To the design office

We run cells for welding and for handling small castings, and want to sell them with an arm of our own. Please design a floor-mounted six-axis industrial robot arm. It should carry 6 kg and reach 1,440 mm from the swivel axis to the wrist centre. The payload's centre of gravity may lie 100 mm in front of the tool flange and 80 mm off its axis, and hard stops load it with up to 3 g.

The dead sector behind the arm may be no wider than 30°. The three large axes must reach 120°/s and the three wrist axes 330°/s. We need ±0.1 mm repeatability. The wrist has to enter fixtures through a 200 mm gap.

The foot stands on a plinth 450 mm square, and our hoist lifts 200 kg. Tools follow ISO 9409-1-40-4-M6. Our cabinet drives six 200 V servo axes of up to 1.5 kW each, with 24 V brake outputs. It connects through two rectangular plugs of size 16B, one for power and one for signals.

Expect welding dust and splashes. The arm must not sink when the power fails, and must know its position after a weekend switched off. If the controller fails at full speed, the three large axes must still stop mechanically.

We plan 200 arms a year, as a mid-priced product. You are a small machine builder with your own machine shop. There is no money for permanent moulds, and nobody to develop motors or precision reducers.

**Design reasoning**

## What the payload asks of each axis

I estimate 14 kg for the lower arm, 18 kg for the elbow with its motors, 8 kg for the forearm and 3 kg for the wrist. The worst pose is level and fully stretched.

- **Shoulder:** 9.81 × (6 × 1.49 + 3 × 1.29 + 8 × 1.05 + 18 × 0.63 + 14 × 0.315) = 363 N m at rest.
- **Elbow:** 9.81 × (6 × 0.86 + 3 × 0.66 + 8 × 0.42) = 103 N m.
- **Tilt:** the load's centre lies √(205² + 80²) = 220 mm from the axis, so 59 N × 0.22 = 13 N m, or 39 N m at 3 g.
- **Flange:** 59 N × 0.08 = 4.7 N m.
- **Swivel:** no gravity, but about 50 kg m² to turn.

## Five choices that fix the layout

Reach is 155 (shoulder ahead of the swivel) + 630 (lower arm) + √(640² + 155²) (forearm and elbow offset) = 1,443 mm.

| Question | Chosen | Rejected, and why |
|---|---|---|
| Swivel drive | Motor beside the axis, hollow reducer, cables up the middle | Motor on the axis: the cables must loop round the turret, exposed to spatter |
| Lower arm | One beam on one side | A fork: it must span the 285 mm shoulder barrel and needs a second, aligned bearing |
| Wrist motors | Behind the elbow, driving through concentric shafts | A motor in line with the tilt reducer ends about 168 mm from the middle; the gap allows 100 |
| Swivel stop | Pin against a swinging lever | Fixed block: pin, buffer and block take 11 + 30 + 11 mm at R129, or 24° a side; dead sector 48° |
| Lower arm metal | Aluminium | Iron adds about 13 kg, or 40 N m: 403 of the 412 N m available |

The one-sided arm pays in torsion. The 35 kg beyond it, at 3 g and 145 mm aside, give 150 N m. In the 7 mm walls that is 150,000 / (2 × 6,780 × 7) = 1.6 MPa.

## Motors and reducers, axis by axis

All are bought. Each motor has a spring-applied brake and a battery-backed absolute encoder.

| Axis | Motor, ratio | Needed at rest | Rated / peak |
|---|---|---|---|
| J1 swivel | 1.5 kW, 38 × 75/24 = 119 | – | 440 / 1,200 N m |
| J2 shoulder | 1.5 kW, 121 | 363 | 412 / 1,029 |
| J3 elbow | 750 W, 121 | 103 | 230 / 612 |
| J4 roll | 200 W, 50 × 32/20 = 80 | 13 | 30 / 90 |
| J5 tilt | 100 W, 80 | 13 | 16 / 43 |
| J6 flange | 100 W, 50 | 4.7 | 7 / 23 |

J1 reaches 140°/s (2.44 rad/s) in 2.44 × 50 / 440 = 0.28 s, leaving out its rotor.

J1 to J3 use cycloidal reducers whose own main bearings are the joints. J4 to J6 use strain wave units with crossed roller bearings. J4's bearing takes 9.81 × (6 × 0.70 + 3 × 0.50 + 8 × 0.25) = 76 N m at rest and 227 at 3 g. It allows 258, so the forearm needs no second bearing.

J1's spur pair has 0.12 mm of backlash. At the stretched flange this is 0.12 / 56.25 / 38 × 1,548 = 0.09 mm. The pilots that set its centre distance therefore have a nominal play of only 0.02 mm.

## Getting two drives through the forearm

J5's motor turns a hollow Ø18 shaft by belt, and J6's turns a solid Ø10 shaft inside it. Mitre gears in the fork turn both drives sideways, and belts under the cheek covers carry them to the tilt axis. A third mitre pair in the tilt housing drives the flange.

The larger mitre gear measures Ø41.1. It passes the fork's Ø43 seat, so each cross shaft goes in complete with its cartridge, bearings and gear. At peak torque the wrist belts pull 0.96 N m / 12.4 mm = 77 N of the 100 they may.

## Cables that twist with the swivel

Twelve cables form a Ø28 bundle, clipped in the rear box and again high under the hood. J1 twists the free length between these clips, about 505 mm: 170° / 0.505 m = 337° a metre. The cables are bought for 360. Below the tube the bundle bends at R90, or R76 on its inside. The Ø10 cables need 7.5 × 10 = 75. A steel ramp limits how far the bend tightens as J1 twists it, the Ø10 cables lie on its outside, and a flared plastic liner keeps the bundle off the steel tube.

Four motors' leads go on in one hose to the elbow. No cable crosses J4.

## Stopping without the controller

Six polyurethane buffers, each for 200 J and 30 kN, stand within a degree past the ranges of J1 to J3. The arm at full swivel speed carries ½ × 50 × 2.44² = 149 J. Even at a steady 30 kN, a buffer yields 200 / 30 = 6.7 mm. The pin strikes the stop lever 86 mm from its pivot and the buffer sits at 45, so the pin moves 6.7 × 86 / 45 = 12.8 mm. Over that way at R129, a motor at peak torque adds 1,200 × 12.8 / 129 = 119 J. That makes at least 268 J, too much for one buffer. J2's front buffer stands only 62 mm from its axis. At 160°/s the stretched arm brings ½ × 36 × 2.79² = 140 J and the motor 1,029 × 6.7 / 62 = 111 J, together at least 251 J and also too much. The back buffer stands at 147 mm, but there the arm lies almost level and its weight pushes too: at least 140 + (1,029 + 363) × 6.7 / 147 = 203 J, again over the limit. J2 and J3 strike the lower arm's flanks, whose walls are thicker there.

## Making 200 a year without permanent moulds

Large hollow pieces are sand cast, with 1.1° of draft and cored rooms, then machined where they mate. Base and turret can be iron, since neither hangs on the shoulder.

| Pieces | Material | Process |
|---|---|---|
| Base, turret, gear housing | Ductile iron | Sand cast, machined |
| Lower arm, elbow housing, fork, cast covers | A356 | Sand cast, milled |
| Forearm hub and tube, bearing carrier, cartridges, tilt cap | 6061-T6 | Turned |
| Tilt housing, motor plates | 6061-T6 | Milled |
| Centre gear, J1 pinion | 42CrMo4 | Turned, hobbed, hardened, locating bores ground |
| Drive shafts, stop pin, tool flange | 42CrMo4 | Turned; seal tracks and stop pin hardened and ground |
| Stop lever | 42CrMo4 | Milled |
| Cable tube, trunnion, spacers, sleeves, idler posts | C45 | Turned |
| Tube liner | Acetal | Turned |
| Connector panel, harness bracket and guide | S235 | Laser cut; the last two bent |
| Floor cover | DC01 | Laser cut |
| Arm caps, belt hatch | 5052-H32 | Laser cut |
| Gaskets | NBR, 1 mm | Laser cut |
| Battery board | FR4 | Etched |

## Building and servicing it

The J1 reducer, centre gear and gear housing are built on the bench and lowered into the base. The harness and J1 motor follow, then turret, shoulder drive, lower arm and elbow. The wrist motors enter from the elbow's rear. Each slides 3 mm inward to hook its belt and outward to tighten it. The wrist then bolts to the forearm, and its cartridges, belts and covers follow.

To reach a wrist motor later, the elbow's plugs must be pulled and their leads laid aside. Encoder cells are changed one at a time, with the cabinet off, while the other keeps the count.

## Check against the brief

| Target | Verdict |
|---|---|
| 6 kg, 1,440 mm | Met: 1,443 mm; every axis holds the load within its rated torque |
| 3 g | Met at J3 (309 of 612 N m), at J4 (39 of 90), at J6 (14 of 23) and at J4's bearing (227 of 258). **Not shown** at J5: 39 of 43 N m without the wrist's own weight, whose moment must still be worked out and added. **Missed at J1 and J2** if the whole stretched arm feels 3 g: 3 × (363 + 49 × 9.81 × 0.155) = 1,310 of 1,200 N m sideways at J1, and 1,090 of 1,029 at J2. Both need larger reducers, unless the buyer lets the controller limit it there, which he must still be asked |
| Dead sector 30° | Met: 20° |
| 120°/s, large axes | Met: at most 2,420 rpm, below the motors' rated 3,000 |
| 330°/s, wrist | Designed for 375 to 550°/s. J4 needs 6,000 rpm at 450°/s; to be tested |
| ±0.1 mm | To be tested |
| 200 mm gap | Met: 182 mm over the cheek covers |
| Plinth 450 mm | Met: foot 389 × 384 mm; the connector box overhangs behind |
| 200 kg | Estimated 160 kg; to be weighed. Three M12 eye threads |
| Tool flange, cabinet plugs | Met: four M6 on Ø40, with a Ø25 recess and a Ø6 pin hole; two 16B housings |
| Cabinet's drives | Met: six 200 V motors of at most 1.5 kW, with 24 V brakes |
| Holding, position memory | Brakes and battery-backed encoders fitted; to be tested |
| Dust, splashes | Gaskets, lip seals and a V-ring fitted; to be tested |
| Mechanical stops | **Missed** at J1 and J2 if the motor still pushes: at least 268 J at J1, 251 J at J2's front buffer and 203 J at its back one, of 200. **Missed** with the elbow folded: the wrist can strike the base before a buffer stops it. Otherwise to be tested |
| Mid-priced | Not costed; castings, machining and bought units must be priced first |

Weak spots that stay open:

- The J1 harness works close to its limits in both twist and bend, so the first one needs a life test.
- A driven full-speed stop puts an estimated 110 MPa into the folded elbow's stop lug, against a yield of 165. This must be worked out again once J3's buffer has moved.
- The large mitre gears run at 10 m/s at J5's top speed. Handbooks keep straight teeth to about 5, so spiral teeth or a slower mitre stage must be worked out before release.
## Buffers to enlarge and move before release

With the elbow folded, only the controller keeps the wrist out of the base. J2's front buffer and J3's folded one must move in until the wrist clears the base in every pose; the new ranges have to be worked out, and cost working room near the foot.

The buffers of J1 and J2 must be larger, sized for a motor that pushes until the arm stands still, and J3's checked in the same way. This takes room in the drum's wall and on the turret, and the stop pin, lever and lower arm must be checked for the new buffers' force.

The model below has neither change yet, and both hold up its release, as do the open questions of J1's and J2's reducers and of the large mitre gears.

design.py (build123d, millimetres) builds the pieces and their assembly, and ends with product, the parts list, where each made piece names the folder of its shop programs. Its other words: bodies: what moves as one, the first standing still; joins: how the copies of a body hold; joints: a tree, each at 0 in the pose drawn; holds_by: the pair that keeps a setting, or hand, or load; couples: gears, screws, belts and cables; cables: drawn only; order: each copy with the way it comes from, and how far; show: about six seconds of the product at work; stands: false if it is held, hung or bolted down; mounted: what a wall, door or bench holds; yearly: how many are made in a year; spec: the ratings, loads, sizes and flows of such a product; drives: what moves each axis; tools: tool points with their payload; tolerances: datums, sizes and fits that matter, by piece. Part 1 of 6:

FILE: design.py
import math
from dataclasses import dataclass
from functools import cache
from types import SimpleNamespace as Sizes

from build123d import *


# ---------------------------------------------------------------- Axes
SHOULDER_X, SHOULDER_Z = -155, 405
ARM_LENGTH, ELBOW_OFFSET, FOREARM_LENGTH, WRIST_LENGTH = 630, 155, 640, 105
LEAN, PITCH, TILT = 41.5, 15, 41  # lower arm back from upright, forearm below level, flange below the forearm
J2_RANGE, J3_RANGE = (-155, 85), 170  # the lower arm from upright; the elbow from the stretched arm
AT_SHOULDER = Pos(SHOULDER_X, 0, SHOULDER_Z)
AT_ARM = AT_SHOULDER * Rot(0, LEAN, 0)  # z runs along the lower arm
AT_ELBOW = Pos((AT_ARM * Pos(0, 0, ARM_LENGTH)).position) * Rot(0, -PITCH, 0)  # -x runs toward the wrist
AT_ROLL = AT_ELBOW * Pos(0, 0, ELBOW_OFFSET)  # on the forearm's axis, above the elbow
AT_WRIST = AT_ROLL * Pos(-FOREARM_LENGTH, 0, 0)
AT_TILT = AT_WRIST * Rot(0, -TILT, 0)  # -x runs toward the tool
X, Y, Z = Vector(1, 0, 0), Vector(0, 1, 0), Vector(0, 0, 1)

# ---------------------------------------------------------------- Shop standards
DRAFT = 1.1  # degrees on cast walls
SLOPE = math.tan(math.radians(DRAFT))
LEAD = 0.5  # lead-in chamfer on seats and spigots
FITS = {60: 0.04, 120: 0.08, 250: 0.15, 400: 0.25}  # up to this diameter, the clearance that is taken off a spigot
CLOSE_FIT = 0.02  # the clearance of pilots that centre a gear, and of shafts in clamping hubs
PRESS, END_FLOAT = 0.01, 0.2  # interference of a bearing's seat; room along the axis at the second bearing of a pair
SHEET, PANEL_THICK = 3, 4  # flat covers; the connector panel, which is tapped
THREAD_PITCH = {2.5: 0.45, 3: 0.5, 4: 0.7, 5: 0.8, 6: 1, 8: 1.25, 10: 1.5, 12: 1.75}
TAP_DRILL = {2.5: 2.05, 3: 2.5, 4: 3.3, 5: 4.2, 6: 5, 8: 6.8, 10: 8.5, 12: 10.2}
CLEAR = {2.5: 2.9, 3: 3.4, 4: 4.5, 5: 5.5, 6: 6.6, 8: 9, 10: 11, 12: 13.5}
CAP_HEAD = {2.5: (4.5, 2), 3: (5.5, 2.5), 4: (7, 3), 5: (8.5, 4), 6: (10, 5), 8: (13, 6), 10: (16, 8), 12: (18, 10)}  # ISO 4762: head, key
BUTTON_HEAD = {3: (5.7, 1.65, 2), 4: (7.6, 2.2, 2.5), 5: (9.5, 2.75, 3)}  # ISO 7380: head, height, key
SCREW_FLANGE = {3: 6.9, 4: 9.4}  # ISO 7380-2
WASHERS = {4: (4.1, 7.6, 0.9), 5: (5.3, 10, 1), 6: (6.1, 11.8, 1.6), 8: (8.4, 15, 1.6), 10: (10.5, 18, 1.6)}  # DIN 127 B, ISO 7089 and ISO 7092: bore, outside, thickness
SHAFT_CIRCLIP = Sizes(d=15, thick=1, groove=14.3, width=1.1, back=2.2, lug=3.6, gap=3.3, hole=1.7)  # DIN 471
BORE_CIRCLIP = Sizes(d=28, thick=1.2, groove=29.4, width=1.3, back=2.9, lug=4.8, gap=5.4, hole=2, edge=2.2)  # DIN 472
GREASE_PLUG = Sizes(d=8, pitch=1, length=8)  # DIN 906
P_CLIP = Sizes(width=15, wall=2.8, legs=2.2, tail=7.5, screw=9)  # rubber-lined, with long legs; screw: from the bundle's side to the screw
DRILL_POINT, JIG_POINT = 140, 118
FIXTURE_D, FIXTURE_SEAT = 5.5, (14, 6)  # holes for the screws that hold a casting on the mill; the seat sinks their heads under a face
CORD, CORD_GROOVE = 2, (2.7, 1.6)  # O-ring cord; its groove's width and depth
GASKET, GASKET_FITTED = 1, 0.8  # flat rubber under the covers, as cut and as squeezed
CARRIER_DOWEL, SMALL_DOWEL = (6, 16), (4, 10)  # ISO 2338: diameter, length; each clocks a joint, half in either side
DIAMOND_PIN = Sizes(d=SMALL_DOWEL[0], length=11, land=1, tight=0.02)  # its shank is p6, and it fills both blind holes
DOWEL_TRAVEL = 2  # where a pilot or another dowel already locates a joint, the dowel's slot is so much longer than wide
SPOT_FACE = 2  # under the screws of the cast covers
ZERO_PIN = Sizes(j1=6, arm=5, wrist=4, depth=10)  # reamed holes in which a pin or a two-pin gauge finds each axis's zero
BUFFER = Sizes(d=40, length=30, plate=4, screw=6, sink=11, gap=1)  # end stops; gap: degrees from the end of the range to the first touch
EYE = Sizes(screw=12, depth=21)  # threads for DIN 580 eye bolts

# ---------------------------------------------------------------- Servo motors with brake and absolute encoder
MOTOR_1500 = Sizes(watts=1500, torque=4.77, side=100, corner=135, flange=10, stator=100, brake=142, length=182, cap=84, pilot=95, pcd=115, screw=8, count=4,
                   shaft=19, reach=55, key=(6, 40), plug=17, grams=(3100, 1300, 900, 300))
MOTOR_750 = Sizes(watts=750, torque=2.39, side=80, corner=104, flange=8, stator=78, brake=112, length=135, cap=62, pilot=70, pcd=90, screw=5, count=4,
                  shaft=19, reach=35, key=(6, 25), plug=17, grams=(1650, 750, 550, 150))
MOTOR_200 = Sizes(watts=200, torque=0.64, side=60, corner=79, flange=7, stator=48, brake=78, length=97, cap=52, pilot=50, pcd=70, screw=4, count=4,
                  shaft=11, reach=30, key=None, plug=12, grams=(580, 230, 300, 90))
MOTOR_100 = Sizes(watts=100, torque=0.32, side=40, corner=54, flange=5, stator=52, brake=82, length=101, cap=38, pilot=30, pcd=46, screw=4, count=2,
                  shaft=8, reach=25, key=None, plug=12, grams=(310, 110, 170, 60))
MOTOR_RECESS, MOTOR_LEDGE = 4.6, 3  # a motor's pilot and the O-ring under it; the ledge on which that lies
PILOT_HEIGHT, FLAT, KEY_PROUD, KEYWAY_DEPTH = 3, 0.5, 2.5, 2.8  # motor pilots; flats on small shafts; DIN 6885 key 6 x 6
PLUGS = {17: Sizes(d=21, length=32, grams=50, name="power plug M17 x 1, keyed, 5 contacts and earth, 630 V, 30 A for 3 s, cord grip 7.5 to 10.5"),  # by coupling thread
         12: Sizes(d=15, length=26, grams=22, name="power plug M12 x 1, M-coded, 5 contacts and earth, 630 V, 8 A, cord grip 6 to 8"),
         8: Sizes(d=11, length=26, grams=12, name="signal plug M8 x 1, A-coded, 8 contacts, screened, 30 V, 1.5 A, cord grip 4 to 6")}
ENCODER_PLUG, PLUG_THREAD = 8, 6  # no power plug fits an encoder's socket

# ---------------------------------------------------------------- Reducers
# Cycloidal units stand on their carrier's face, z = 0; the case's flange lies from flange[0] to flange[1].
CYCLO_1 = Sizes(ratio=38, rated=490, carrier=176, body=194, rim=222, flange=(22, 44), length=62, pcd=208, screw=8, count=12,
                out_pcd=130, out_screw=10, bore=73, grams=(3200, 10400, 1000))
CYCLO_2 = Sizes(ratio=121, rated=412, carrier=112, body=133, rim=159, flange=(17, 39), length=65, pcd=146, screw=6, count=12,
                out_pcd=88, out_screw=10, bore=34, grams=(2700, 3600, 300))
CYCLO_3 = Sizes(ratio=121, rated=245, carrier=94, body=110, rim=133, flange=(17, 37), length=62, pcd=122, screw=5, count=12,
                out_pcd=72, out_screw=8, bore=34, grams=(1650, 2150, 230))
CARRIER_SCREWS, CARRIER_PILOT, CASE_START = 8, 3, 8
DOWEL_ANGLE = 180 / CARRIER_SCREWS
INPUT_HUB, INPUT_GAP = 32, 8  # input pinions: socket diameter, distance from the motor's face
# Strain wave units seat on z = 0 with the output toward +z; the flange lies from flange[0] to flange[1].
WAVE_4 = Sizes(size=25, ratio=50, rated=39, moment=258, rim=115, flange=(0, 9), pcd=102, screw=4, count=12, front=(90, 18), back=(90, -27.5), output=(76, 21),
               out_pcd=57, out_screw=4, out_count=12, dowel=(57, 15), grams=(1428, 420, 200))
WAVE_5 = Sizes(size=17, ratio=80, rated=22, moment=124, rim=78, flange=(-6, 0), pcd=70, screw=3, count=8, front=(62, 22), back=(56, -19), output=(48, 26),
               out_pcd=27, out_screw=4, out_count=6, dowel=(27, 30), grams=(595, 160, 25))
WAVE_6 = Sizes(size=14, ratio=50, rated=7, moment=41, rim=68, flange=(0, 6), pcd=60, screw=3, count=6, front=(50, 27.5), back=(52, -26), output=(44, 30),
               out_pcd=18, out_screw=3, out_count=6, dowel=(32, 270), grams=(380, 130, 60))
WAVE_4_INPUT = Sizes(d=42, bore=29, end=-33.5, pcd=35.5, count=6, thread=4.5)
OUTPUT_PILOT = 2

# ---------------------------------------------------------------- Base
FOOT_HALF, FOOT_CUT, FOOT_THICK = 192, 64, 14
ANCHOR_FAR, ANCHOR_NEAR, ANCHOR_D, ANCHOR_SEAT_Z = 164, 124, 14, 13
DRUM_R, DRUM_WALL, DRUM_FILLET = 166, 12, 8
RIM_R, RIM_Z, BASE_HEIGHT, RIM_EDGE = 175, 206, 222, 4
RIM_BORE, RIM_BORE_Z = 314, 194  # the turret's foot turns in it
LEDGE, WEEP_D = Sizes(bore=298, thick=6), 5  # the V-ring runs on the floor of the rim's bore, and a hole drains the trough outside it
V_RING = Sizes(body=4, lip=7, fitted=8)
RIB_HALF, RIB_HOLE_Z = 22, 178
BOX_HALF, BOX_END, BOX_Z, BOX_WALL = 72, 263, (14, 208), 8
BOX_MOUTH_HALF, BOX_MOUTH_Z = 58, (28, 194)
DECK_Z, DECK_UNDER, DECK_BORE, DECK_PAD = (60, 80), 58, 60, 190
DECK_RELIEF = (80, 7)  # under the deck's bore, where the harness bends up
FLOOR_MOUTH, FLOOR_RECESS = 270, (300, 7)  # the opening under the deck and the seat of its cover
DECK_PLUG_PCD = 250  # holes that hold the casting on the mill, plugged afterwards
LEVER = Sizes(x=(124, 152), z=95, half=11, foot=30, buffers=45, length=89, blend=8, swing=12)  # J1 stop lever; buffers and length from its pivot
PIVOT = Sizes(d=16, length=30, seat=4.5, screw=12, thread=18, head=(24, 11), key=8, boss=36)  # ISO 7379 shoulder screw
PIVOT_BUSH = Sizes(d=22, length=25, flange=(28, 3))  # ISO 2795
NICHE = Sizes(x=(118, 164), wall=10, preload=0.5, abutment=15, z=(162, 186))  # the lever's place in the drum's wall
HARNESS_AT, HARNESS_D = (186, 24), 28  # x and z of the clip's boss in the connector box; the bundle of twelve cables
MOVING_BEND, FIXED_BEND = 90, 42  # radius of the bundle's centre line where J1 twists it, and beyond the turret's clip
SADDLE = Sizes(r=75, z=25, half=20, edge=10, angle=45)  # the trough in which the harness runs down from that boss; z: its crest
BOX_EYE = (215, 36)
CONNECTOR = Sizes(y=33, z=111, length=113, width=43, height=29, screws=(32, 103), cut=(35, 86), lever=52, span=125)  # bulkhead housing, size 16B
EARTH_AT = (0, 130)  # protective earth of the panel
BASE_EARTH = Sizes(x=238, z=180, boss=16, length=22, proud=2, screw=6)  # protective earth of the casting, on a bare milled boss under the box's roof
LUGS = {4: Sizes(d=8, thick=0.8, length=14), 6: Sizes(d=12, thick=0.8, length=17)}  # ring terminals, by screw
BOARD = Sizes(length=104, width=38, thick=1.6, z=49, screws=96, standoff=8)  # encoder backup board

# ---------------------------------------------------------------- J1 drive
J1_REDUCER_Z = DECK_Z[1] - CARRIER_PILOT
TUBE_D, TUBE_BORE, TUBE_COLLAR, TUBE_STEP = 45, 41, (60, 4), 9
TUBE_FLARE, TABLE_BORE = (48, 10), 47  # the cone in the tube's foot: diameter, depth; the tube's way through the gear housing
LINER = Sizes(bore=37, flange=(68, 3), bell=(58, 4), proud=4, mouth_r=30, mouths=(45, 12), grip=0.06, seat=20, play=0.2)  # the plastic guard in the tube; mouths: degrees of flare, below and above
BRACKET = Sizes(at=(-35, -38), thick=5, bend=5, width=28, foot=32, clip=176, ear=10, corner=6, screws=((24, -6), (24, 6)))  # holds the harness on the turret, high under the hood
GUIDE = Sizes(x=-12.5, angle=40, thick=3, bend=3, width=60, foot=40, ramp=72, corner=6, screws=((-32, -20), (-32, 20)))  # the ramp behind the harness's bend; x: its knee
J1_GREASE_AT = ((12, -55), (-5, 55))  # inlet and vent
J1_INPUT = Sizes(d=72, bore=49, top=75, pcd=60, count=6, race=(79, 40, 52))
GEAR_MODULE, GEAR_TEETH, PINION_TEETH = 1.5, 75, 24
SPUR_BACKLASH, MITRE_BACKLASH = 0.06, 0.12  # taken off the teeth of each gear, so a pair has twice as much
GEAR_WIDTH, PINION_WIDTH = 18, 22
J1_MOTOR_X = GEAR_MODULE * (GEAR_TEETH + PINION_TEETH) / 2
TABLE_D, TABLE_Z, SKIRT_D = 292, (186, RIM_Z), 226  # gear housing
SKIRT_Z = J1_REDUCER_Z + CYCLO_1.flange[1]
GEAR_Z = J1_REDUCER_Z + J1_INPUT.top - OUTPUT_PILOT
SEAL = (TUBE_D, 62, 8)  # DIN 3760 A
PINION_WAY = 44
STOP_PIN = Sizes(d=22, head=(26, 4), nose=13, x=-129)  # meets the stop lever 0.6 degrees past the range
J1_DRAIN = Sizes(angle=78, r=80, z=66.5, d=7, thread=10, seal=12)  # old grease leaves under the reducer, through its carrier and the deck

# ---------------------------------------------------------------- Turret
TURRET_FOOT_R, TURRET_LIP, TURRET_FOOT_TOP = 155, 3, 223.5
TURRET_PCD, TURRET_SCREW_ANGLES, TURRET_SEAT_Z, SCALLOP_R = 264, (235, 270, 305, 54, 70, 112), 219, 14
DOWEL = Sizes(d=8, length=24, at=[(97, 91), (97, -91)])
TURRET_WALL = 9
HOUSE_X, HOUSE_HALF, HOUSE_TOP, HOUSE_WALL = (-48, 135), 77, 323, 8
BLOCK_R, BLOCK_X, BLOCK_TOP = 150, (-48, 55), 313
OUTLET = Sizes(x=-1, z=268, y=172, bottom=241, room=(20, 18), wall=12)  # the block that carries the J2 buffers, and where the hose leaves
PLINTH_TOP, NECK_SIDE, NECK_TOP = 252, -78, 318
NECK_ROWS = [(215, -151, -148, 148, 2), (245, -153, -146, 146, 2), (275, -168, -132, 130, 2.6), (305, -193, -112, 111, 4), (345, -218, -104, 104, 6)]  # z, front x, near y, far y, fullness
BARREL_R, BARREL_Y = 97, (-80, 112)
BARREL_ROOM_R = 86
MARK_PAD = Sizes(r=103, half=22, y=(78, 111))
J2_MOTOR_Y, J2_CHAMBER_Y, J2_MOTOR_TURN = 18, 45, 298
J2_STOPS = (147, 62)  # from the axis along the lower arm to the buffer that it meets at the back, and in front
EYE_PAD = Sizes(angle=42, r=(74, 103), half=17, y=(-45, 32))
TAIL_AT, TAIL_NOTCH = (54, -100), 123  # centre of the tail's tip; distance of the centre of its hollow flank
SHOULDER_COVER = Sizes(r=95.5, knee=-140, end=-173, end_r=68, wall=4, seat=-92, pcd=173, angles=(180, 62, 335), pocket=9, spot=14)
HOOD = Sizes(top=403, rise=19, chamfer=(35, 30), wall=4, screws=(-28, 51), screw_y=68, seat=331, groove=10, spot=13)

# ---------------------------------------------------------------- Lower arm
ARM_Y, ARM_PARTING, HUB_Y, CAP_Y, ARM_WALL = 114, 150, 155, 187, 7
ARM_WEB_Y, ARM_RELIEF, ARM_SEAL = 131, (40, 8), 54
ARM_FIXTURE = 8.5  # four holes lie so far outside each pilot and hold the casting while it is machined
OUTPUT_Y = ARM_Y + CARRIER_PILOT
HUBS = [Sizes(z=0, r=96, boss=87, room=75, zero=(-91, -8), unit=CYCLO_2), Sizes(z=ARM_LENGTH, r=77, boss=72, room=61, zero=(-82, 0), unit=CYCLO_3)]
ARM_ROWS = [(0, 94, 88, 186), (55, 91, 90, 184), (110, 86, 85, 179), (170, 80, 79, 175), (230, 76, 75, 173), (300, 72, 71, 173), (390, 68, 67, 175),
            (480, 69, 68, 181), (560, 72, 71, 185), (630, 75, 72, 186)]  # z, half width, half width at the back, y of the back
ARM_CHAMFER, ARM_BACK_CHAMFER = 16, 10
ARM_PAD = Sizes(r=101, z=(-14, 27))
ARM_EAR = Sizes(r=88, half=12)  # the partner of the elbow's zero pad
STRUCK_WALLS = [(68, (0, 175)), (56, (520, ARM_LENGTH))]  # half width of the hollow, and from where to where, behind the flanks that meet the buffers
CLIP_X, CLIP_Z, CLIP_Y, CLIP_BOSS = 24, 180, CAP_Y, 11  # the hose clip's boss
HOSE_D = 28.5  # divisible conduit NW 23

# ---------------------------------------------------------------- Elbow
ELBOW_R, ELBOW_Y = 77.5, (-32, 112)
ELBOW_ROOM_R = 67
UPPER_X, UPPER_HALF, UPPER_HIGH, UPPER_EDGE = (-143, 74), 66, 67.5, 16
UPPER_ROOM = Sizes(x=-117, half=60, edge=8, mouth=58, rim=16)
NOSE_R, NOSE_END = 62, -110
FIXTURE_PCD, NOSE_FIXTURE_PCD = 122, 108  # round the J3 and J4 seats
TONGUE = Sizes(x=(-138, -88), half=20)
TOP_PADS, PAD_HIGH = [((-90, -62), 38), ((37, 54), 31)], 5  # x from and to, half width
GUSSET_Y, GUSSET_FRONT, GUSSET_FACET = (-28, 62), -103, 13
ELBOW_PAD = Sizes(r=88, half=20, y=(72, 111))
J3_MOTOR_Y, J3_CHAMBER_Y, J3_MOTOR_TURN = 30, 48, 67.5
J3_STOPS = (48, 80)  # from the axis along the lower arm to the buffer that it meets stretched, and folded
STOP_LUG = Sizes(half=24, y=172, tops=(150, 126), tip=(30, 18), web_y=109, blend=20, feet=((5, 73), (-73, -30)), foot_z=15)  # tip: the taper of its back; feet: x from and to, where a web ends inside the barrel
ELBOW_COVER = Sizes(r=77, knee=-103, end=-117, end_r=62, wall=4, seat=-82, pcd=138, start=22.5, pocket=6, spot=10)
HATCH = Sizes(x=(-126, -62), z=(-26, 48), rim=8, y=UPPER_HALF + 2)
INLET_AT, INLET_BOSS = (-38, 34), 23  # where the hose enters
INLET_EAR = Sizes(x=(-44, -16), high=20)  # fills the far top edge above the hose's fitting
J4_ZERO_X = -136  # the zero pin's hole in the nose
REAR_DOME = Sizes(half=52, high=30, wall=4, taper=20)
GLAND = Sizes(thread=32, nut=42, length=36, stub=10, bore=26)  # hose fitting M32 x 1.5

# ---------------------------------------------------------------- Wrist drives in the elbow
HTD_3M = Sizes(pitch=3, back=0.8, land=0.38, tooth=((0.35, 1.15), (0.65, 0.94), (0.88, 0.55), (1.1, 0)), groove=(1.3, 1.95), flange=1)  # groove: a pulley's, depth and width
HTD_5M = Sizes(pitch=5, back=1.17, land=0.57, tooth=((0.58, 1.94), (1.07, 1.61), (1.44, 0.97), (1.8, 0)), groove=(2.2, 3.25), flange=1.5)
BELT_WIDTH, PULLEY_WIDTH, PULLEY_FLANGE = 9, 12, 1  # at peak torque J4's 5M belt pulls 121 N of the 160 that it may, the 3M belts 77 of 100
BELT_MARGIN = (PULLEY_WIDTH - BELT_WIDTH) / 2
J4_PULLEYS, SHAFT_PULLEY = (32, 20), 26  # teeth; all 3M pulleys have the same
J4_CENTRES, SHAFT_CENTRES, WRIST_CENTRES = 51.6, 37.5, 135  # belts 235, 153 and 351 long
J4_BELT_X = UPPER_X[0] - WAVE_4_INPUT.end
J5_BELT_X, J6_BELT_X = J4_BELT_X + PULLEY_WIDTH + 1, J4_BELT_X + 2 * (PULLEY_WIDTH + 1)
# Each motor has a plate of its own, whose two slotted ears lie with heat paste on cast lugs, so that the housing cools it.
PLATE_THICK, PLATE_SCREW, PLATE_EAR, PLATE_CORNER = 8, 5, 6.5, 4.5
LARGE_PLATE, SMALL_PLATE = Sizes(motor=MOTOR_200, side=60, ears=(35.5, -5)), Sizes(motor=MOTOR_100, side=41, ears=(29, 11))  # ears: the screws, to the sides and outward
BELT_ADJUST = (3, 1)  # a plate slides so far inward, for its pulley to enter the belt, and so far outward
PLATE_LUG = Sizes(d=14, length=18, proud=2)
WRIST_MOTORS = {"J4": Sizes(plate=LARGE_PLATE, belt_x=J4_BELT_X, centres=J4_CENTRES, angle=286, outward=-Z),  # angle: about the forearm's axis, from +y toward +z
                "J5": Sizes(plate=SMALL_PLATE, belt_x=J5_BELT_X, centres=SHAFT_CENTRES, angle=185, outward=-Y),
                "J6": Sizes(plate=SMALL_PLATE, belt_x=J6_BELT_X, centres=SHAFT_CENTRES, angle=85, outward=Z)}
J4_SUMP = Sizes(r=21, wall=6, gap=2)  # the hollow in the floor for the J4 motor's pulley; gap: round its plate
J4_HUB, MOTOR_HUB = (Sizes(d=d, root=PULLEY_WIDTH, end=PULLEY_WIDTH + length, screw=3) for d, length in ((26, 12), (22, 8)))  # clamping hubs
OUTER_HUB = Sizes(d=26, root=0, end=-12, screw=2.5)
CLAMP = Sizes(slit=1, seat=3)
PULLEY_RECESS = (10, 2.5)  # for a shaft's end screw

# ---------------------------------------------------------------- Forearm; x from the wrist centre
NOSE_X = FOREARM_LENGTH + UPPER_X[0]
HUB_D, HUB_X, HUB_ROOM, HUB_SPIGOT, HUB_RING = 120, (NOSE_X - 26, NOSE_X - 1.5), (116, 92), 6, 12
FOREARM_D, FOREARM_BORE, FOREARM_PILOT = 92, 78, 80
FORK_END, FRONT_FLANGE, REAR_FLANGE = 207, (112, 9), 7
REAR_PCD, FRONT_PCD, FLANGE_SCREWS, FLANGE_DOWEL = 106, 101.5, 12, 30
CARRIER_HALF, CARRIER_NOSE = 7, 36
BEARING_6902, BEARING_688, BEARING_MR128, BEARING_6810 = (15, 28, 7, 19.2), (8, 16, 5, 10.6), (8, 12, 3.5, 10.2), (50, 65, 7, 56)  # bore, outside, width, inner ring
BEARING_3902, SEAL_SUNK = (15, 28, 10, 19.2), 0.3  # a bearing's seals lie under the faces of its rings
SHAFT_SEAL, CROSS_SEAL = (17, 30, 7), (10, 22, 7)  # DIN 3760 A; their tracks are hardened and plunge-ground
SHAFT_D, COLLAR_D, SPACER = 8, 10, 3
MITRE_SMALL = Sizes(module=1.25, teeth=18, face=4.5, hub=14, end=19, pin=16)  # distances from the apex
MITRE_LARGE = Sizes(module=1.5, teeth=26, face=6, hub=24, end=31, pin=28)
GEAR_HUB = Sizes(d=28, root=27, end=37, screw=3)  # the outer mitre gear clamps its shaft behind the small bearing
GEAR_STEP = (18.5, 4.5)  # it reaches through the circlip to its bearing's inner ring
CROSS_PIN = 2.5  # ISO 2338, through a solid shaft
HUB_KEY = Sizes(side=2, length=10, sunk=1.2, way=1)  # DIN 6885 A, the size that the hollow shaft's wall takes; depths in shaft and hub
PULLEY_BEARING_X = FOREARM_LENGTH + J6_BELT_X - SPACER - BEARING_688[2]  # the inner shaft's rear bearing lies in the outer shaft's pulley
OUTER_SHAFT = Sizes(d=18, journal=15, bore=11, x=(WRIST_CENTRES + MITRE_SMALL.end + SPACER, PULLEY_BEARING_X - 1))
INNER_SHAFT_X = (WRIST_CENTRES + 9, FOREARM_LENGTH + J6_BELT_X + PULLEY_WIDTH - PULLEY_RECESS[1] - 0.5)

# ---------------------------------------------------------------- Wrist
FORK_R, FORK_HALF, FORK_HIGH, FORK_EDGE = 53, 70, 48, (12, 4)
SLOT_HALF, SLOT_END, FORK_TAPER, FORK_COLLAR_X = 37.5, 108, 0.6, (170, 199)
FORK_SHOULDER_X = (191, 193)  # the square body steps down to the round collar
FORK_ROOM = Sizes(x=113, half_y=33, half_z=38, mouth=72)
POCKET_Y, POCKET_R, CHANNEL_HALF, END_POCKET_R = 48, 40.5, 31, 31
CARTRIDGE = Sizes(d=43, y=33, flange=60, rim=54, nose=26, top=65, pcd=52, count=4, cord=41)
TRUNNION = Sizes(spigot=36, y=28, flange=55, flange_y=49, pcd=43, count=6, cord=32)
WRIST_BELT_Y = CARTRIDGE.top + SPACER
IDLER = Sizes(x=WRIST_CENTRES / 2, post=17.5, offset=4, dip=14, pin=(2, 6))  # it presses the belt in by dip, give or take offset
CHEEK = Sizes(r=52, half=43, knee=150, end=182, end_half=12, blend=20, rim=6, high=20, knee_high=16, step=7, edge=18, wall=3.5, seat=3)
CHEEK_SCREWS = [(-46.5, 0), (92, 38), (92, -38)]
GREASE_AT, GREASE_Y, GREASE_SPOT = (184, 31), 58, 12  # the plugs of the fork's gear room stand on spot faces in its taper
TILT_R, TILT_HALF, TILT_HIGH, TILT_X, TILT_BLEND = 53, 36, 40, (-64, 58), 10.5
TILT_BORE, TILT_ROOM, TILT_FLOOR_Y, TILT_CAP = (44, 20), 28, 17, Sizes(d=66, thick=4, pcd=56, spigot=6)
TILT_GREASE_ANGLE, J5_ZERO_Z, J6_ZERO_AT = 245, -46.5, (28, -31)
TOOL = Sizes(d=50, thick=11, pcd=40, screw=6, recess=(25, 4), pin=6, seat=7.5, spigot=(12, 3))  # ISO 9409-1-40-4-M6


# ================================================================ Holes and seats
@dataclass
class Holes:
    """Holes of one size. They start at their mouths and run along way; sink is a counterbore or spot face (diameter, height) above the mouth."""
    name: str
    mouths: list
    way: Vector
    d: float
    depth: float
    kind: str = "drill"  # drill, tap, ream, or seat for a milled or bored pilot
    blind: bool = False
    sink: tuple = None
    pitch: float = None
    tip: float = DRILL_POINT

    def __post_init__(self):
        self.mouths = [Vector(m) for m in self.mouths]
        if self.kind == "tap":
            self.pitch = self.pitch or THREAD_PITCH[self.d]
        self.fine = self.kind == "tap" and self.pitch != THREAD_PITCH.get(self.d)
        self.core = self.d - self.pitch if self.fine else TAP_DRILL[self.d] if self.kind == "tap" else self.d - 0.2 * (self.kind == "ream")
        self.drilled = self.depth + self.blind * (3 * self.pitch if self.kind == "tap" else 0.6 * (self.kind == "ream"))

    def solids(self):
        r, core = self.d / 2, self.core / 2
        outline = [(0, -self.sink[1]), (self.sink[0] / 2, -self.sink[1]), (self.sink[0] / 2, 0)] if self.sink else [(0, 0)]
        outline += [(r + LEAD, 0), (r, LEAD)] if self.kind == "seat" else [(r, 0)]
        outline += [(r, self.depth)]
        if self.blind:
            outline += [(core, self.depth), (core, self.drilled)] * (self.kind != "drill") + [(0, self.drilled + core / math.tan(math.radians(self.tip / 2)))]
        else:
            outline += [(0, self.depth)]
        hole = turned(outline)
        return [place(m, self.way) * hole for m in self.mouths]

    def threads(self):
        return [{"male": False, "d": self.d, "pitch": self.pitch, "from": m, "to": m + self.way * self.depth} for m in self.mouths]


@dataclass
class DowelSlot:
    """A blind milled slot whose flanks hold a dowel. It runs toward the joint's pilot or other dowel, so that their distance needn't match."""
    name: str
    mouth: Vector
    way: Vector
    toward: Vector
    dowel: tuple

    def __post_init__(self):
        self.depth = self.dowel[1] / 2 + 0.5

    def floor(self):
        return place(self.mouth + self.way * self.depth, -self.way, self.toward - self.mouth) * Face(Wire(slot_edges(DOWEL_TRAVEL, self.dowel[0] + CLOSE_FIT)))

    def solids(self):
        return [Solid.extrude(self.floor(), -self.way * self.depth)]


def slot_edges(travel, width):
    x, r = travel / 2, width / 2
    return [edge for way in (1, -1) for edge in (Edge.make_line((-way * x, -way * r), (way * x, -way * r)), Edge.make_three_point_arc((way * x, -way * r), (way * (x + r), 0), (way * x, way * r)))]


def clear(name, mouths, way, screw, depth, sink=None):
    return Holes(name, mouths, way, CLEAR[screw], depth, sink=sink)


def tapped(name, mouths, way, screw, depth, blind=True, sink=None):
    return Holes(name, mouths, way, screw, depth, "tap", blind, sink)


def grease_port(name, mouths, way, depth):
    return Holes(name, mouths, way, GREASE_PLUG.d, depth, "tap", pitch=GREASE_PLUG.pitch)


def reamed(name, mouths, way, d, depth, blind=True, tip=DRILL_POINT):
    return Holes(name, mouths, way, d, depth, "ream", blind, tip=tip)


def dowel_hole(name, mouths, way, dowel):
    return reamed(name, mouths, way, dowel[0], dowel[1] / 2 + 0.5)


def fixture_seats(name, mouths, way):
    return Holes(name, mouths, way, *FIXTURE_SEAT, blind=True, tip=JIG_POINT)


def seat(name, mouth, way, d, depth):
    return Holes(name, [mouth], way, d, depth, "seat")


def cut(holes):
    """Takes a piece's holes and seats out of the part that is being built."""
    for group in holes.values():
        add(group.solids(), mode=Mode.SUBTRACT)


def named(*groups):
    return {group.name: group for group in groups}


def slip(d):
    """The spigot that slides into a bore of d."""
    return round(d - next(play for limit, play in FITS.items() if d <= limit), 2)


def polar(r, angle):
    return r * math.cos(math.radians(angle)), r * math.sin(math.radians(angle))


def ring(centre, axis, pcd, count, start=0):
    """Points on a bolt circle about X, Y or Z; count may be a list of angles."""
    u, v = (Y, Z) if axis == X else (X, Z) if axis == Y else (X, Y)
    angles = [start + 360 * k / count for k in range(count)] if isinstance(count, int) else count
    return [Vector(centre) + u * a + v * b for a, b in (polar(pcd / 2, angle) for angle in angles)]


def place(at, way, toward=None):
    """Stands a piece at a point, its z along way and its x along toward."""
    return Location(Plane(at, x_dir=toward or (Y if abs(Vector(way).X) > 0.9 else X), z_dir=way))


def point(frame, *at):
    return (frame * Pos(*at)).position if at else frame.position


def heading(frame, way):
    return point(frame, way) - frame.position


def face_of(points):
    return Face(Wire.make_polygon(points))


def turned(outline):
    return Solid.revolve(face_of([(r, 0, z) for r, z in outline]), 360, Axis.Z)


def section(*corners, lead=LEAD):
    """The half section of a turned piece from its corners (diameter, z), given anticlockwise; square outer corners get the lead-in chamfer."""
    points, out = [Vector(d / 2, z) for d, z in corners], []
    for before, here, after in zip(points[-1:] + points, points, points[1:] + points[:1]):
        a, b = (here - before).normalized(), (after - here).normalized()
        size = min(lead, (here - before).length / 3, (after - here).length / 3)
        out += [here - a * size, here + b * size] if here.X > 0 and a.cross(b).Z > 0.99 else [here]
    return [(round(p.X, 3), round(p.Y, 3)) for p in out]


def groove(d, z):
    """Corners of an O-ring's groove in a pilot, in rising z."""
    (wide, deep) = CORD_GROOVE
    return [(d, z - wide / 2), (d - 2 * deep, z - wide / 2), (d - 2 * deep, z + wide / 2), (d, z + wide / 2)]


def drafted(outline, y0, y1, parting=0):
    """A cast block from y0 to y1: its outline (x, z) lies in the parting, and it narrows toward both ends."""
    face = Pos(0, parting, 0) * (outline if isinstance(outline, Face) else face_of([(x, 0, z) for x, z in outline]))
    halves = [Solid.extrude_taper(face if face.normal_at().Y * reach > 0 else -face, Y * reach, DRAFT) for reach in (y0 - parting, y1 - parting) if reach]
    return halves[0].fuse(*halves[1:]) if halves[1:] else halves[0]


def box_outline(x, z):
    return [(x[0], z[0]), (x[1], z[0]), (x[1], z[1]), (x[0], z[1])]


def barrel(centre, r, y0, y1, parting=0):
    """A cast barrel along y, r at the parting."""
    outline = [(0, y0), (r - SLOPE * (parting - y0), y0)] + [(r, parting)] * (y0 < parting < y1) + [(r - SLOPE * (y1 - parting), y1), (0, y1)]
    return place((centre[0], 0, centre[1]), Y) * turned(outline)


def rod(at, way, d, length):
    return Solid.make_cylinder(d / 2, length, Plane(place(at, way)))


def brick(x, y, z):
    return Solid.make_box(x[1] - x[0], y[1] - y[0], z[1] - z[0], Plane((x[0], y[0], z[0])))


def rounded(points, r):
    face = face_of(points)
    return face.fillet_2d(r, face.vertices())


def side_face(x, z, r):
    return rounded([(u, 0, v) for u, v in box_outline(x, z)], r)


def motor_seat(m, centre, wall):
    """A motor's pilot in a wall along y. The way behind it passes the cutter, so that pilot and face are cut in one clamping with the reducer's."""
    return seat("motor pilot", centre, Y, m.pilot, MOTOR_RECESS), seat("motor way", Vector(centre) + Y * wall, -Y, m.pilot - 2 * MOTOR_LEDGE, wall - MOTOR_RECESS)


def motor_holes(m, centre, axis, way, depth, turn=0):
    """Blind, so that no grease passes the motor's O-ring."""
    return tapped("motor screws", ring(centre, axis, m.pcd, m.count, turn + 45), way, m.screw, depth)


def buffer_seat(hub, lean, side, station):
    """Where a buffer stands, about a hub's axis, so that its whole face meets a flank of the lower arm when that leans so far."""
    z = abs(hub.z - station)
    (z0, low, *_), (z1, high, *_) = next(rows for rows in zip(ARM_ROWS, ARM_ROWS[1:]) if rows[1][0] > z)
    grows = (high - low) / (z1 - z0)
    out = Vector(side, 0, -grows).normalized()
    flank = Vector(side * (low + grows * (z - z0) + 0.5), ARM_PARTING, z - hub.z)
    return Rot(0, lean + math.copysign(BUFFER.gap, lean), 0) * place(flank + out * BUFFER.length, Y * SLOPE - out, Y.cross(out))


def seat_ends(at, half):
    """The corners (x, z) in the parting, from left to right, of the drafted face on which a buffer stands."""
    return sorted((p.X, p.Z) for p in (point(at, u, 0, ARM_PARTING * SLOPE) for u in (-half, half)))


def buffer_holes(name, at):
    return tapped(name, [at.position], -heading(at, Z), BUFFER.screw, 10)


# ================================================================ Base
PANEL_SCREWS = [(y, z) for y in (-65, 65) for z in (22, 111, 200)]
FLOOR_SCREWS = (285, 6)
J1_ZERO_Z = (RIM_Z + BASE_HEIGHT) / 2 - 1
PIVOT_X = LEVER.x[1] - PIVOT.seat + PIVOT.length  # under the pivot's head
PIVOT_BOSS_X = (DRUM_R - DRUM_WALL, PIVOT_X - PIVOT_BUSH.flange[1])
DRAIN_WAY = Vector(polar(1, J1_DRAIN.angle))
DRAIN_PORT, DRAIN_MOUTH = DRAIN_WAY * J1_DRAIN.r + Z * J1_REDUCER_Z, DRAIN_WAY * DRUM_R + Z * J1_DRAIN.z
BASE_HOLES = named(
    seat("rim bore", (0, 0, BASE_HEIGHT), -Z, RIM_BORE, BASE_HEIGHT - RIM_BORE_Z),
    seat("reducer pilot", (0, 0, DECK_Z[1]), -Z, CYCLO_1.carrier, CARRIER_PILOT),
    seat("collar seat", (0, 0, J1_REDUCER_Z), -Z, LINER.flange[0], TUBE_COLLAR[1] + LINER.flange[1]),
    seat("floor recess", (0, 0, 0), Z, *FLOOR_RECESS),
    seat("cable relief", (0, 0, DECK_UNDER), Z, *DECK_RELIEF),
    seat("cable way", (0, 0, DECK_UNDER + DECK_RELIEF[1]), Z, DECK_BORE, J1_REDUCER_Z - DECK_UNDER - DECK_RELIEF[1]),
    clear("carrier screws", ring((0, 0, DECK_Z[0]), Z, CYCLO_1.out_pcd, CARRIER_SCREWS), Z, CYCLO_1.out_screw, J1_REDUCER_Z - DECK_Z[0], (20, 3)),
    dowel_hole("carrier dowel", ring((0, 0, J1_REDUCER_Z), Z, CYCLO_1.out_pcd, 1, DOWEL_ANGLE), -Z, CARRIER_DOWEL),
    grease_port("deck plugs", ring((0, 0, DECK_UNDER), Z, DECK_PLUG_PCD, 8, 22.5), Z, DECK_Z[1] - 5 - DECK_UNDER),
    Holes("drain port", [DRAIN_PORT - Z * CORD_GROOVE[1]], -Z, J1_DRAIN.d - 1, J1_REDUCER_Z - CORD_GROOVE[1] - J1_DRAIN.z, blind=True, sink=(J1_DRAIN.seal, CORD_GROOVE[1])),
    Holes("drain", [DRAIN_MOUTH], -DRAIN_WAY, J1_DRAIN.d, DRUM_R - J1_DRAIN.r + J1_DRAIN.d / 2, blind=True, tip=JIG_POINT),
    grease_port("drain plug", [DRAIN_MOUTH], -DRAIN_WAY, J1_DRAIN.thread),
    tapped("earth screw", [(BASE_EARTH.x, 0, BASE_EARTH.z)], -X, BASE_EARTH.screw, 12),
    tapped("clip screw", [(HARNESS_AT[0], HARNESS_D / 2 + P_CLIP.screw, 0)], Z, 6, HARNESS_AT[1], False),
    tapped("guide screws", [(GUIDE.x + x, y, DECK_UNDER) for x, y in GUIDE.screws], Z, 5, 9),
    reamed("lever's pivot", [(PIVOT_BOSS_X[1], 0, LEVER.z)], -X, PIVOT_BUSH.d, PIVOT_BOSS_X[1] - PIVOT_BOSS_X[0], False),
    Holes("weep hole", [(0, DRUM_R, RIM_BORE_Z + WEEP_D / 2 + 0.5)], -Y, WEEP_D, DRUM_R - RIM_BORE / 2 + 0.5),
    reamed("zero pin", [(0, RIM_R, J1_ZERO_Z)], -Y, ZERO_PIN.j1, RIM_R - RIM_BORE / 2 + 0.5, False),
    tapped("eye thread", [(*BOX_EYE, BOX_Z[1])], -Z, EYE.screw, EYE.depth),
    tapped("floor screws", ring((0, 0, FLOOR_RECESS[1]), Z, *FLOOR_SCREWS, 30), Z, 5, 9),
    Holes("anchors", [(i * a, k * b, ANCHOR_SEAT_Z) for a, b in ((ANCHOR_FAR, ANCHOR_NEAR), (ANCHOR_NEAR, ANCHOR_FAR)) for i in (-1, 1) for k in (-1, 1)],
          -Z, ANCHOR_D, ANCHOR_SEAT_Z, sink=(25, 4)),  # spot faces in the drafted foot
    tapped("panel screws", [(BOX_END, y, z) for y, z in PANEL_SCREWS], -X, 5, 9),
    tapped("transport thread", [(-RIM_R, 0, RIB_HOLE_Z)], X, 10, 13))


@cache
def base_outside():
    with BuildPart() as base:
        with BuildSketch():  # foot plate
            near, ridge = FOOT_HALF - FOOT_CUT, FOOT_HALF + SLOPE * (FOOT_HALF - FOOT_CUT)
            half = [(ridge, 0), (FOOT_HALF, near), (near, FOOT_HALF), (-near, FOOT_HALF), (-FOOT_HALF, near)]
            Polygon(*half, *[(-x, -y) for x, y in half], align=None)
        extrude(amount=2 * FOOT_THICK)
        add(drafted(box_outline((-300, 300), (-50, FOOT_THICK + SLOPE * FOOT_HALF + 0.3)), -200, 200), mode=Mode.INTERSECT)
        with BuildSketch(Plane.XZ):  # drum
            Polygon((0, 0), (DRUM_R + DRUM_FILLET, 0), (DRUM_R + DRUM_FILLET, FOOT_THICK - 1), (DRUM_R + 2, FOOT_THICK + 5), (DRUM_R, FOOT_THICK + 11),
                    (DRUM_R, BASE_HEIGHT), (0, BASE_HEIGHT), align=None)
        revolve(axis=Axis.Z)
        add(rod((0, 0, RIM_Z - 10), Z, 2 * RIM_R, BASE_HEIGHT - RIM_Z + 10) & drafted(box_outline((-300, 300), (RIM_Z - 2.5, 300)), -200, 200))  # rim
        fillet(base.faces().sort_by(Axis.Z)[-1].outer_wire().edges(), RIM_EDGE)
        add(drafted(box_outline((-RIM_R + 0.5, -DRUM_R + 10), (5, RIM_Z + 5)), -RIB_HALF, RIB_HALF))  # front rib
        add(drafted(box_outline((DRUM_R - 40, BOX_END + 10), BOX_Z), -BOX_HALF, BOX_HALF) & brick((0, BOX_END), (-100, 100), (0, 300)))  # connector box
    return base.part

@cache
def base_room():
    """What the core leaves free."""
    inner = DRUM_R - DRUM_WALL
    with BuildPart() as room:
        with BuildSketch(Plane.XZ) as drum:
            Polygon((0, 0), (FLOOR_MOUTH / 2, 0), (FLOOR_MOUTH / 2, 24), (inner, 30), (inner, DECK_Z[0] - 8), (inner - 8, DECK_UNDER), (DECK_BORE / 2 - 4, DECK_UNDER),
                    (DECK_BORE / 2 - 4, DECK_Z[1]), (DECK_PAD / 2, DECK_Z[1]), (DECK_PAD / 2 + 5, DECK_Z[1] - 5), (inner - 8, DECK_Z[1] - 5), (inner, DECK_Z[1] + 3),
                    (inner, RIM_BORE_Z - LEDGE.thick - 2), (LEDGE.bore / 2, RIM_BORE_Z - LEDGE.thick), (LEDGE.bore / 2, RIM_BORE_Z + 3), (inner, RIM_BORE_Z + 3),
                    (inner, BASE_HEIGHT), (0, BASE_HEIGHT), align=None)
        revolve(axis=Axis.Z)
        clear_half, floor = LEVER.half + BUFFER.length - NICHE.preload, DECK_Z[1] - 5
        add(brick((NICHE.x[0], NICHE.x[1]), (-clear_half, clear_half), (floor, NICHE.z[1])))
        for way in (1, -1):  # the abutments of the J1 buffers
            add(brick(NICHE.x, sorted((way * clear_half, way * (clear_half + NICHE.abutment))), (floor, NICHE.z[0])), mode=Mode.SUBTRACT)
        box = Solid.extrude(rounded([(100, y, z) for y, z in box_outline((BOX_WALL - BOX_HALF, BOX_HALF - BOX_WALL), (BOX_Z[0] + BOX_WALL, BOX_Z[1] - BOX_WALL))], 8), X * (BOX_END - 118))
        hump = brick((0, NICHE.x[1] + NICHE.wall), (-clear_half - NICHE.wall, clear_half + NICHE.wall), (floor - NICHE.wall, BOX_Z[1]))
        add(box - rod((0, 0, 0), Z, 2 * DRUM_R, BASE_HEIGHT) - hump)
        add(Solid.extrude(rounded([(BOX_END - 20, y, z) for y, z in box_outline((-BOX_MOUTH_HALF, BOX_MOUTH_HALF), BOX_MOUTH_Z)], 4), X * 20))
        add(Solid.extrude(rounded([(120, y, z) for y, z in box_outline((-40, 40), (26, DECK_UNDER - 1))], 10), X * 60))  # cable way into the box
        clip, earth = BASE_HOLES["clip screw"].mouths[0], BASE_EARTH
        add([rod((earth.x, 0, earth.z), -X, earth.boss, earth.length),
             brick((earth.x - earth.length, earth.x - earth.proud), (-earth.boss / 2 - 1, earth.boss / 2 + 1), (earth.z, BOX_Z[1]))], mode=Mode.SUBTRACT)  # the earth screw's boss and its web
        add([rod((PIVOT_BOSS_X[0], 0, LEVER.z), X, PIVOT.boss, PIVOT_BOSS_X[1] - PIVOT_BOSS_X[0]), rod((*BOX_EYE, BOX_Z[1]), -Z, 2.5 * EYE.screw, 1.5 * EYE.depth),
             brick((DRUM_R - 20, clip.X + 10), (-10, clip.Y + 10), (BOX_Z[0], HARNESS_AT[1]))], mode=Mode.SUBTRACT)  # bosses of the pivot, the eye bolt and the harness clip
        crest = HARNESS_AT[0] - P_CLIP.width / 2
        trough = rounded([(crest, y, z) for y, z in box_outline((-SADDLE.half, SADDLE.half), (SADDLE.z, SADDLE.z + HARNESS_D))], SADDLE.edge)
        revolve(trough, Axis((crest, 0, SADDLE.z - SADDLE.r), -Y), SADDLE.angle)
    return room.part


def make_base():
    with BuildPart() as base:
        add(base_outside())
        add(base_room(), mode=Mode.SUBTRACT)
        cut(BASE_HOLES)
    return base.part


LEVER_THICK = LEVER.x[1] - LEVER.x[0]
LEVER_HOLES = named(seat("pivot seat", (0, 0, LEVER_THICK), -Z, PIVOT.d, PIVOT.seat),
                    tapped("pivot thread", [(0, 0, LEVER_THICK - PIVOT.seat)], -Z, PIVOT.screw, LEVER_THICK - PIVOT.seat, False),
                    tapped("buffer screws", [(LEVER.half, LEVER.buffers, LEVER_THICK / 2)], -X, BUFFER.screw, 2 * LEVER.half, False))


def lever_outline():
    with BuildSketch() as outline:
        Circle(LEVER.foot / 2)
        Rectangle(2 * LEVER.half, LEVER.length, align=(Align.CENTER, Align.MIN))
        fillet([v for v in outline.vertices() if 1 < v.Y < LEVER.foot], LEVER.blend)
        fillet([v for v in outline.vertices() if v.Y > LEVER.length - 1], 3)
    return outline.sketch


def make_stop_lever():  # the turret's stop pin swings it against one of its two buffers
    outline = lever_outline()
    with BuildPart() as lever:
        extrude(outline, amount=LEVER_THICK)
        cut(LEVER_HOLES)
    return lever.part


# ================================================================ Turret
def about_shoulder(y, r, angle):
    x, z = polar(r, angle)
    return Vector(SHOULDER_X + x, y, SHOULDER_Z + z)


J2_CASE_Y = OUTPUT_Y - CYCLO_2.flange[1]
AT_J2_BUFFERS = [AT_SHOULDER * buffer_seat(HUBS[0], lean, side, station) for lean, side, station in zip(J2_RANGE[::-1], (1, -1), J2_STOPS)]
AT_EYES = AT_SHOULDER * Rot(0, -EYE_PAD.angle, 0)
HOOD_SCREWS = [(x, y) for x in HOOD.screws for y in (-HOOD.screw_y, HOOD.screw_y)]
TURRET_HOLES = named(
    seat("foot pilot", (0, 0, RIM_Z - TURRET_LIP), Z, TABLE_D, TURRET_LIP),
    Holes("dowels", [(x, y, RIM_Z) for x, y in DOWEL.at], Z, DOWEL.d, TURRET_FOOT_TOP - RIM_Z, "ream"),
    DowelSlot("dowel slot", Vector(*DOWEL.at[1], RIM_Z), Z, Vector(*DOWEL.at[0], RIM_Z), (DOWEL.d, DOWEL.length)),
    seat("stop pin's head", (STOP_PIN.x, 0, RIM_Z), Z, STOP_PIN.head[0] + 1, STOP_PIN.head[1] + END_FLOAT),
    clear("foot screws", ring((0, 0, TURRET_SEAT_Z), Z, TURRET_PCD, TURRET_SCREW_ANGLES), -Z, 12, TURRET_SEAT_Z - RIM_Z, (20, 7)),
    tapped("hood screws", [(x, y, HOUSE_TOP) for x, y in HOOD_SCREWS], -Z, 5, 10),
    seat("reducer recess", about_shoulder(BARREL_Y[1], 0, 0), -Y, CYCLO_2.rim + 5, BARREL_Y[1] - J2_CASE_Y),
    seat("reducer pilot", about_shoulder(J2_CASE_Y, 0, 0), -Y, CYCLO_2.body, J2_CASE_Y - J2_CHAMBER_Y),
    tapped("case screws", ring(about_shoulder(J2_CASE_Y, 0, 0), Y, CYCLO_2.pcd, CYCLO_2.count), -Y, CYCLO_2.screw, 15),
    *[buffer_holes(f"{end} buffer screw", at) for end, at in zip(("back", "front"), AT_J2_BUFFERS)],
    Holes("screw way", ring((0, 0, HOUSE_TOP), Z, TURRET_PCD, TURRET_SCREW_ANGLES[-1:]), -Z, 22, HOUSE_TOP - OUTLET.bottom + 2),
    Holes("hose fitting", [(OUTLET.x, OUTLET.y, OUTLET.z)], -Y, GLAND.thread, OUTLET.wall, "tap", pitch=1.5),
    reamed("J1 zero pin", [(0, TURRET_FOOT_R, J1_ZERO_Z)], -Y, ZERO_PIN.j1, ZERO_PIN.depth / 2, tip=JIG_POINT),
    reamed("J2 zero pin", [point(AT_SHOULDER, HUBS[0].zero[0], BARREL_Y[1], HUBS[0].zero[1])], -Y, ZERO_PIN.arm, ZERO_PIN.depth),
    tapped("eye threads", [point(AT_EYES, EYE_PAD.r[1], y, 0) for y in EYE_PAD.y], -heading(AT_EYES, X), EYE.screw, EYE.depth),
    *motor_seat(MOTOR_1500, about_shoulder(J2_MOTOR_Y, 0, 0), J2_CHAMBER_Y - J2_MOTOR_Y),
    motor_holes(MOTOR_1500, about_shoulder(J2_MOTOR_Y, 0, 0), Y, Y, 13, J2_MOTOR_TURN),
    grease_port("grease plug", [about_shoulder(J2_MOTOR_Y, 59, J2_MOTOR_TURN + 180)], Y, J2_CHAMBER_Y - J2_MOTOR_Y),
    tapped("cover screws", ring(about_shoulder(BARREL_Y[0], 0, 0), Y, SHOULDER_COVER.pcd, SHOULDER_COVER.angles), Y, 6, 15))


def teardrop(r, y=0):
    """The outline of the shoulder cover about the J2 axis: a circle that runs out into a tail."""
    tip, tip_r, flank_r = Vector(TAIL_AT[0], y, TAIL_AT[1]), r - TAIL_AT[0], TAIL_NOTCH - r
    centre, span = Vector(0, y, 0), math.hypot(*TAIL_AT)
    turn = math.acos((TAIL_NOTCH ** 2 + span ** 2 - (tip_r + flank_r) ** 2) / (2 * TAIL_NOTCH * span))
    angle = math.atan2(TAIL_AT[1], TAIL_AT[0]) - turn
    notch = Vector(TAIL_NOTCH * math.cos(angle), y, TAIL_NOTCH * math.sin(angle))
    a, b = centre + (notch - centre).normalized() * r, tip + (notch - tip).normalized() * tip_r
    return Face(Wire([Edge.make_three_point_arc(centre + X * r, centre + Z * r, a),
                      Edge.make_three_point_arc(a, notch + ((a + b) / 2 - notch).normalized() * flank_r, b),
                      Edge.make_three_point_arc(b, tip - Z * tip_r, tip + X * tip_r), Edge.make_line(tip + X * tip_r, centre + X * r)]))


def neck(inset=0):
    """The neck that flares from the round foot to the barrel."""
    wires = []
    for z, front, near, far, full in NECK_ROWS:
        edges = []
        for wide in (near + inset, far - inset):
            turns = [math.radians(a) for a in (0, 10, 25, 45, 65, 80, 90)]
            points = [Vector((front + inset) * c / size, wide * s / size, z) for c, s in ((math.cos(t), math.sin(t)) for t in turns) for size in [(c ** full + s ** full) ** (1 / full)]]
            points = [p + X * SLOPE * 2 * abs(p.Y) for p in points]
            edges.append(Edge.make_spline(points))
        wires.append(Wire([*edges, Edge.make_line(edges[0] @ 1, edges[1] @ 1)]))
    return Solid.make_loft(wires)


def scallops(r, z):
    """Room for the foot's screws, open toward the sides."""
    out = []
    for at in TURRET_HOLES["foot screws"].mouths:
        way = math.copysign(1, at.Y)
        mouth = face_of([(at.X - r, at.Y, z), (at.X + r, at.Y, z), (at.X + r + 14, at.Y + way * 50, z), (at.X - r - 14, at.Y + way * 50, z)])
        out.append(rod((at.X, at.Y, z), Z, 2 * r, 120).fuse(Solid.extrude(mouth, Z * 120)))
    return out


def side_block(z):
    """The two round lobes beside the J1 motor's house, with a scallop between them."""
    screw = TURRET_HOLES["foot screws"].mouths[1]
    with BuildPart() as block:
        with BuildSketch(Plane.XY.offset(z)) as plan:
            Circle(BLOCK_R)
            Polygon((BLOCK_X[0] + 2, -170), (BLOCK_X[1] - 2, -170), (BLOCK_X[1] + 4, -40), (BLOCK_X[0] - 4, -40), align=None, mode=Mode.INTERSECT)
            with Locations((screw.X, screw.Y)):
                Circle(SCALLOP_R, mode=Mode.SUBTRACT)
                Polygon((-SCALLOP_R, 0), (-SCALLOP_R - 14, -50), (SCALLOP_R + 14, -50), (SCALLOP_R, 0), align=None, mode=Mode.SUBTRACT)
            fillet([v for v in plan.vertices() if abs(math.hypot(v.X, v.Y) - BLOCK_R) < 0.01], 12)
        extrude(amount=120)
        add(drafted(box_outline((-100, 100), (z - 10, BLOCK_TOP + 2)), -170, 0), mode=Mode.INTERSECT)
    return block.part


def stop_block():
    """It backs both J2 buffers, and the hose leaves through it."""
    back, front = seat_ends(AT_J2_BUFFERS[0], BUFFER.d / 2 + 12), seat_ends(AT_J2_BUFFERS[1], BUFFER.d / 2 + 2)
    return drafted([front[0], (front[0][0] + 35, OUTLET.bottom), (back[1][0], OUTLET.bottom), back[1], back[0], front[1]], 0, OUTLET.y)


def eye_pad():
    return AT_EYES * drafted(box_outline((EYE_PAD.r[0], EYE_PAD.r[1] + 0.5), (-EYE_PAD.half, EYE_PAD.half)), EYE_PAD.y[0] - EYE_PAD.half, EYE_PAD.y[1] + EYE_PAD.half)
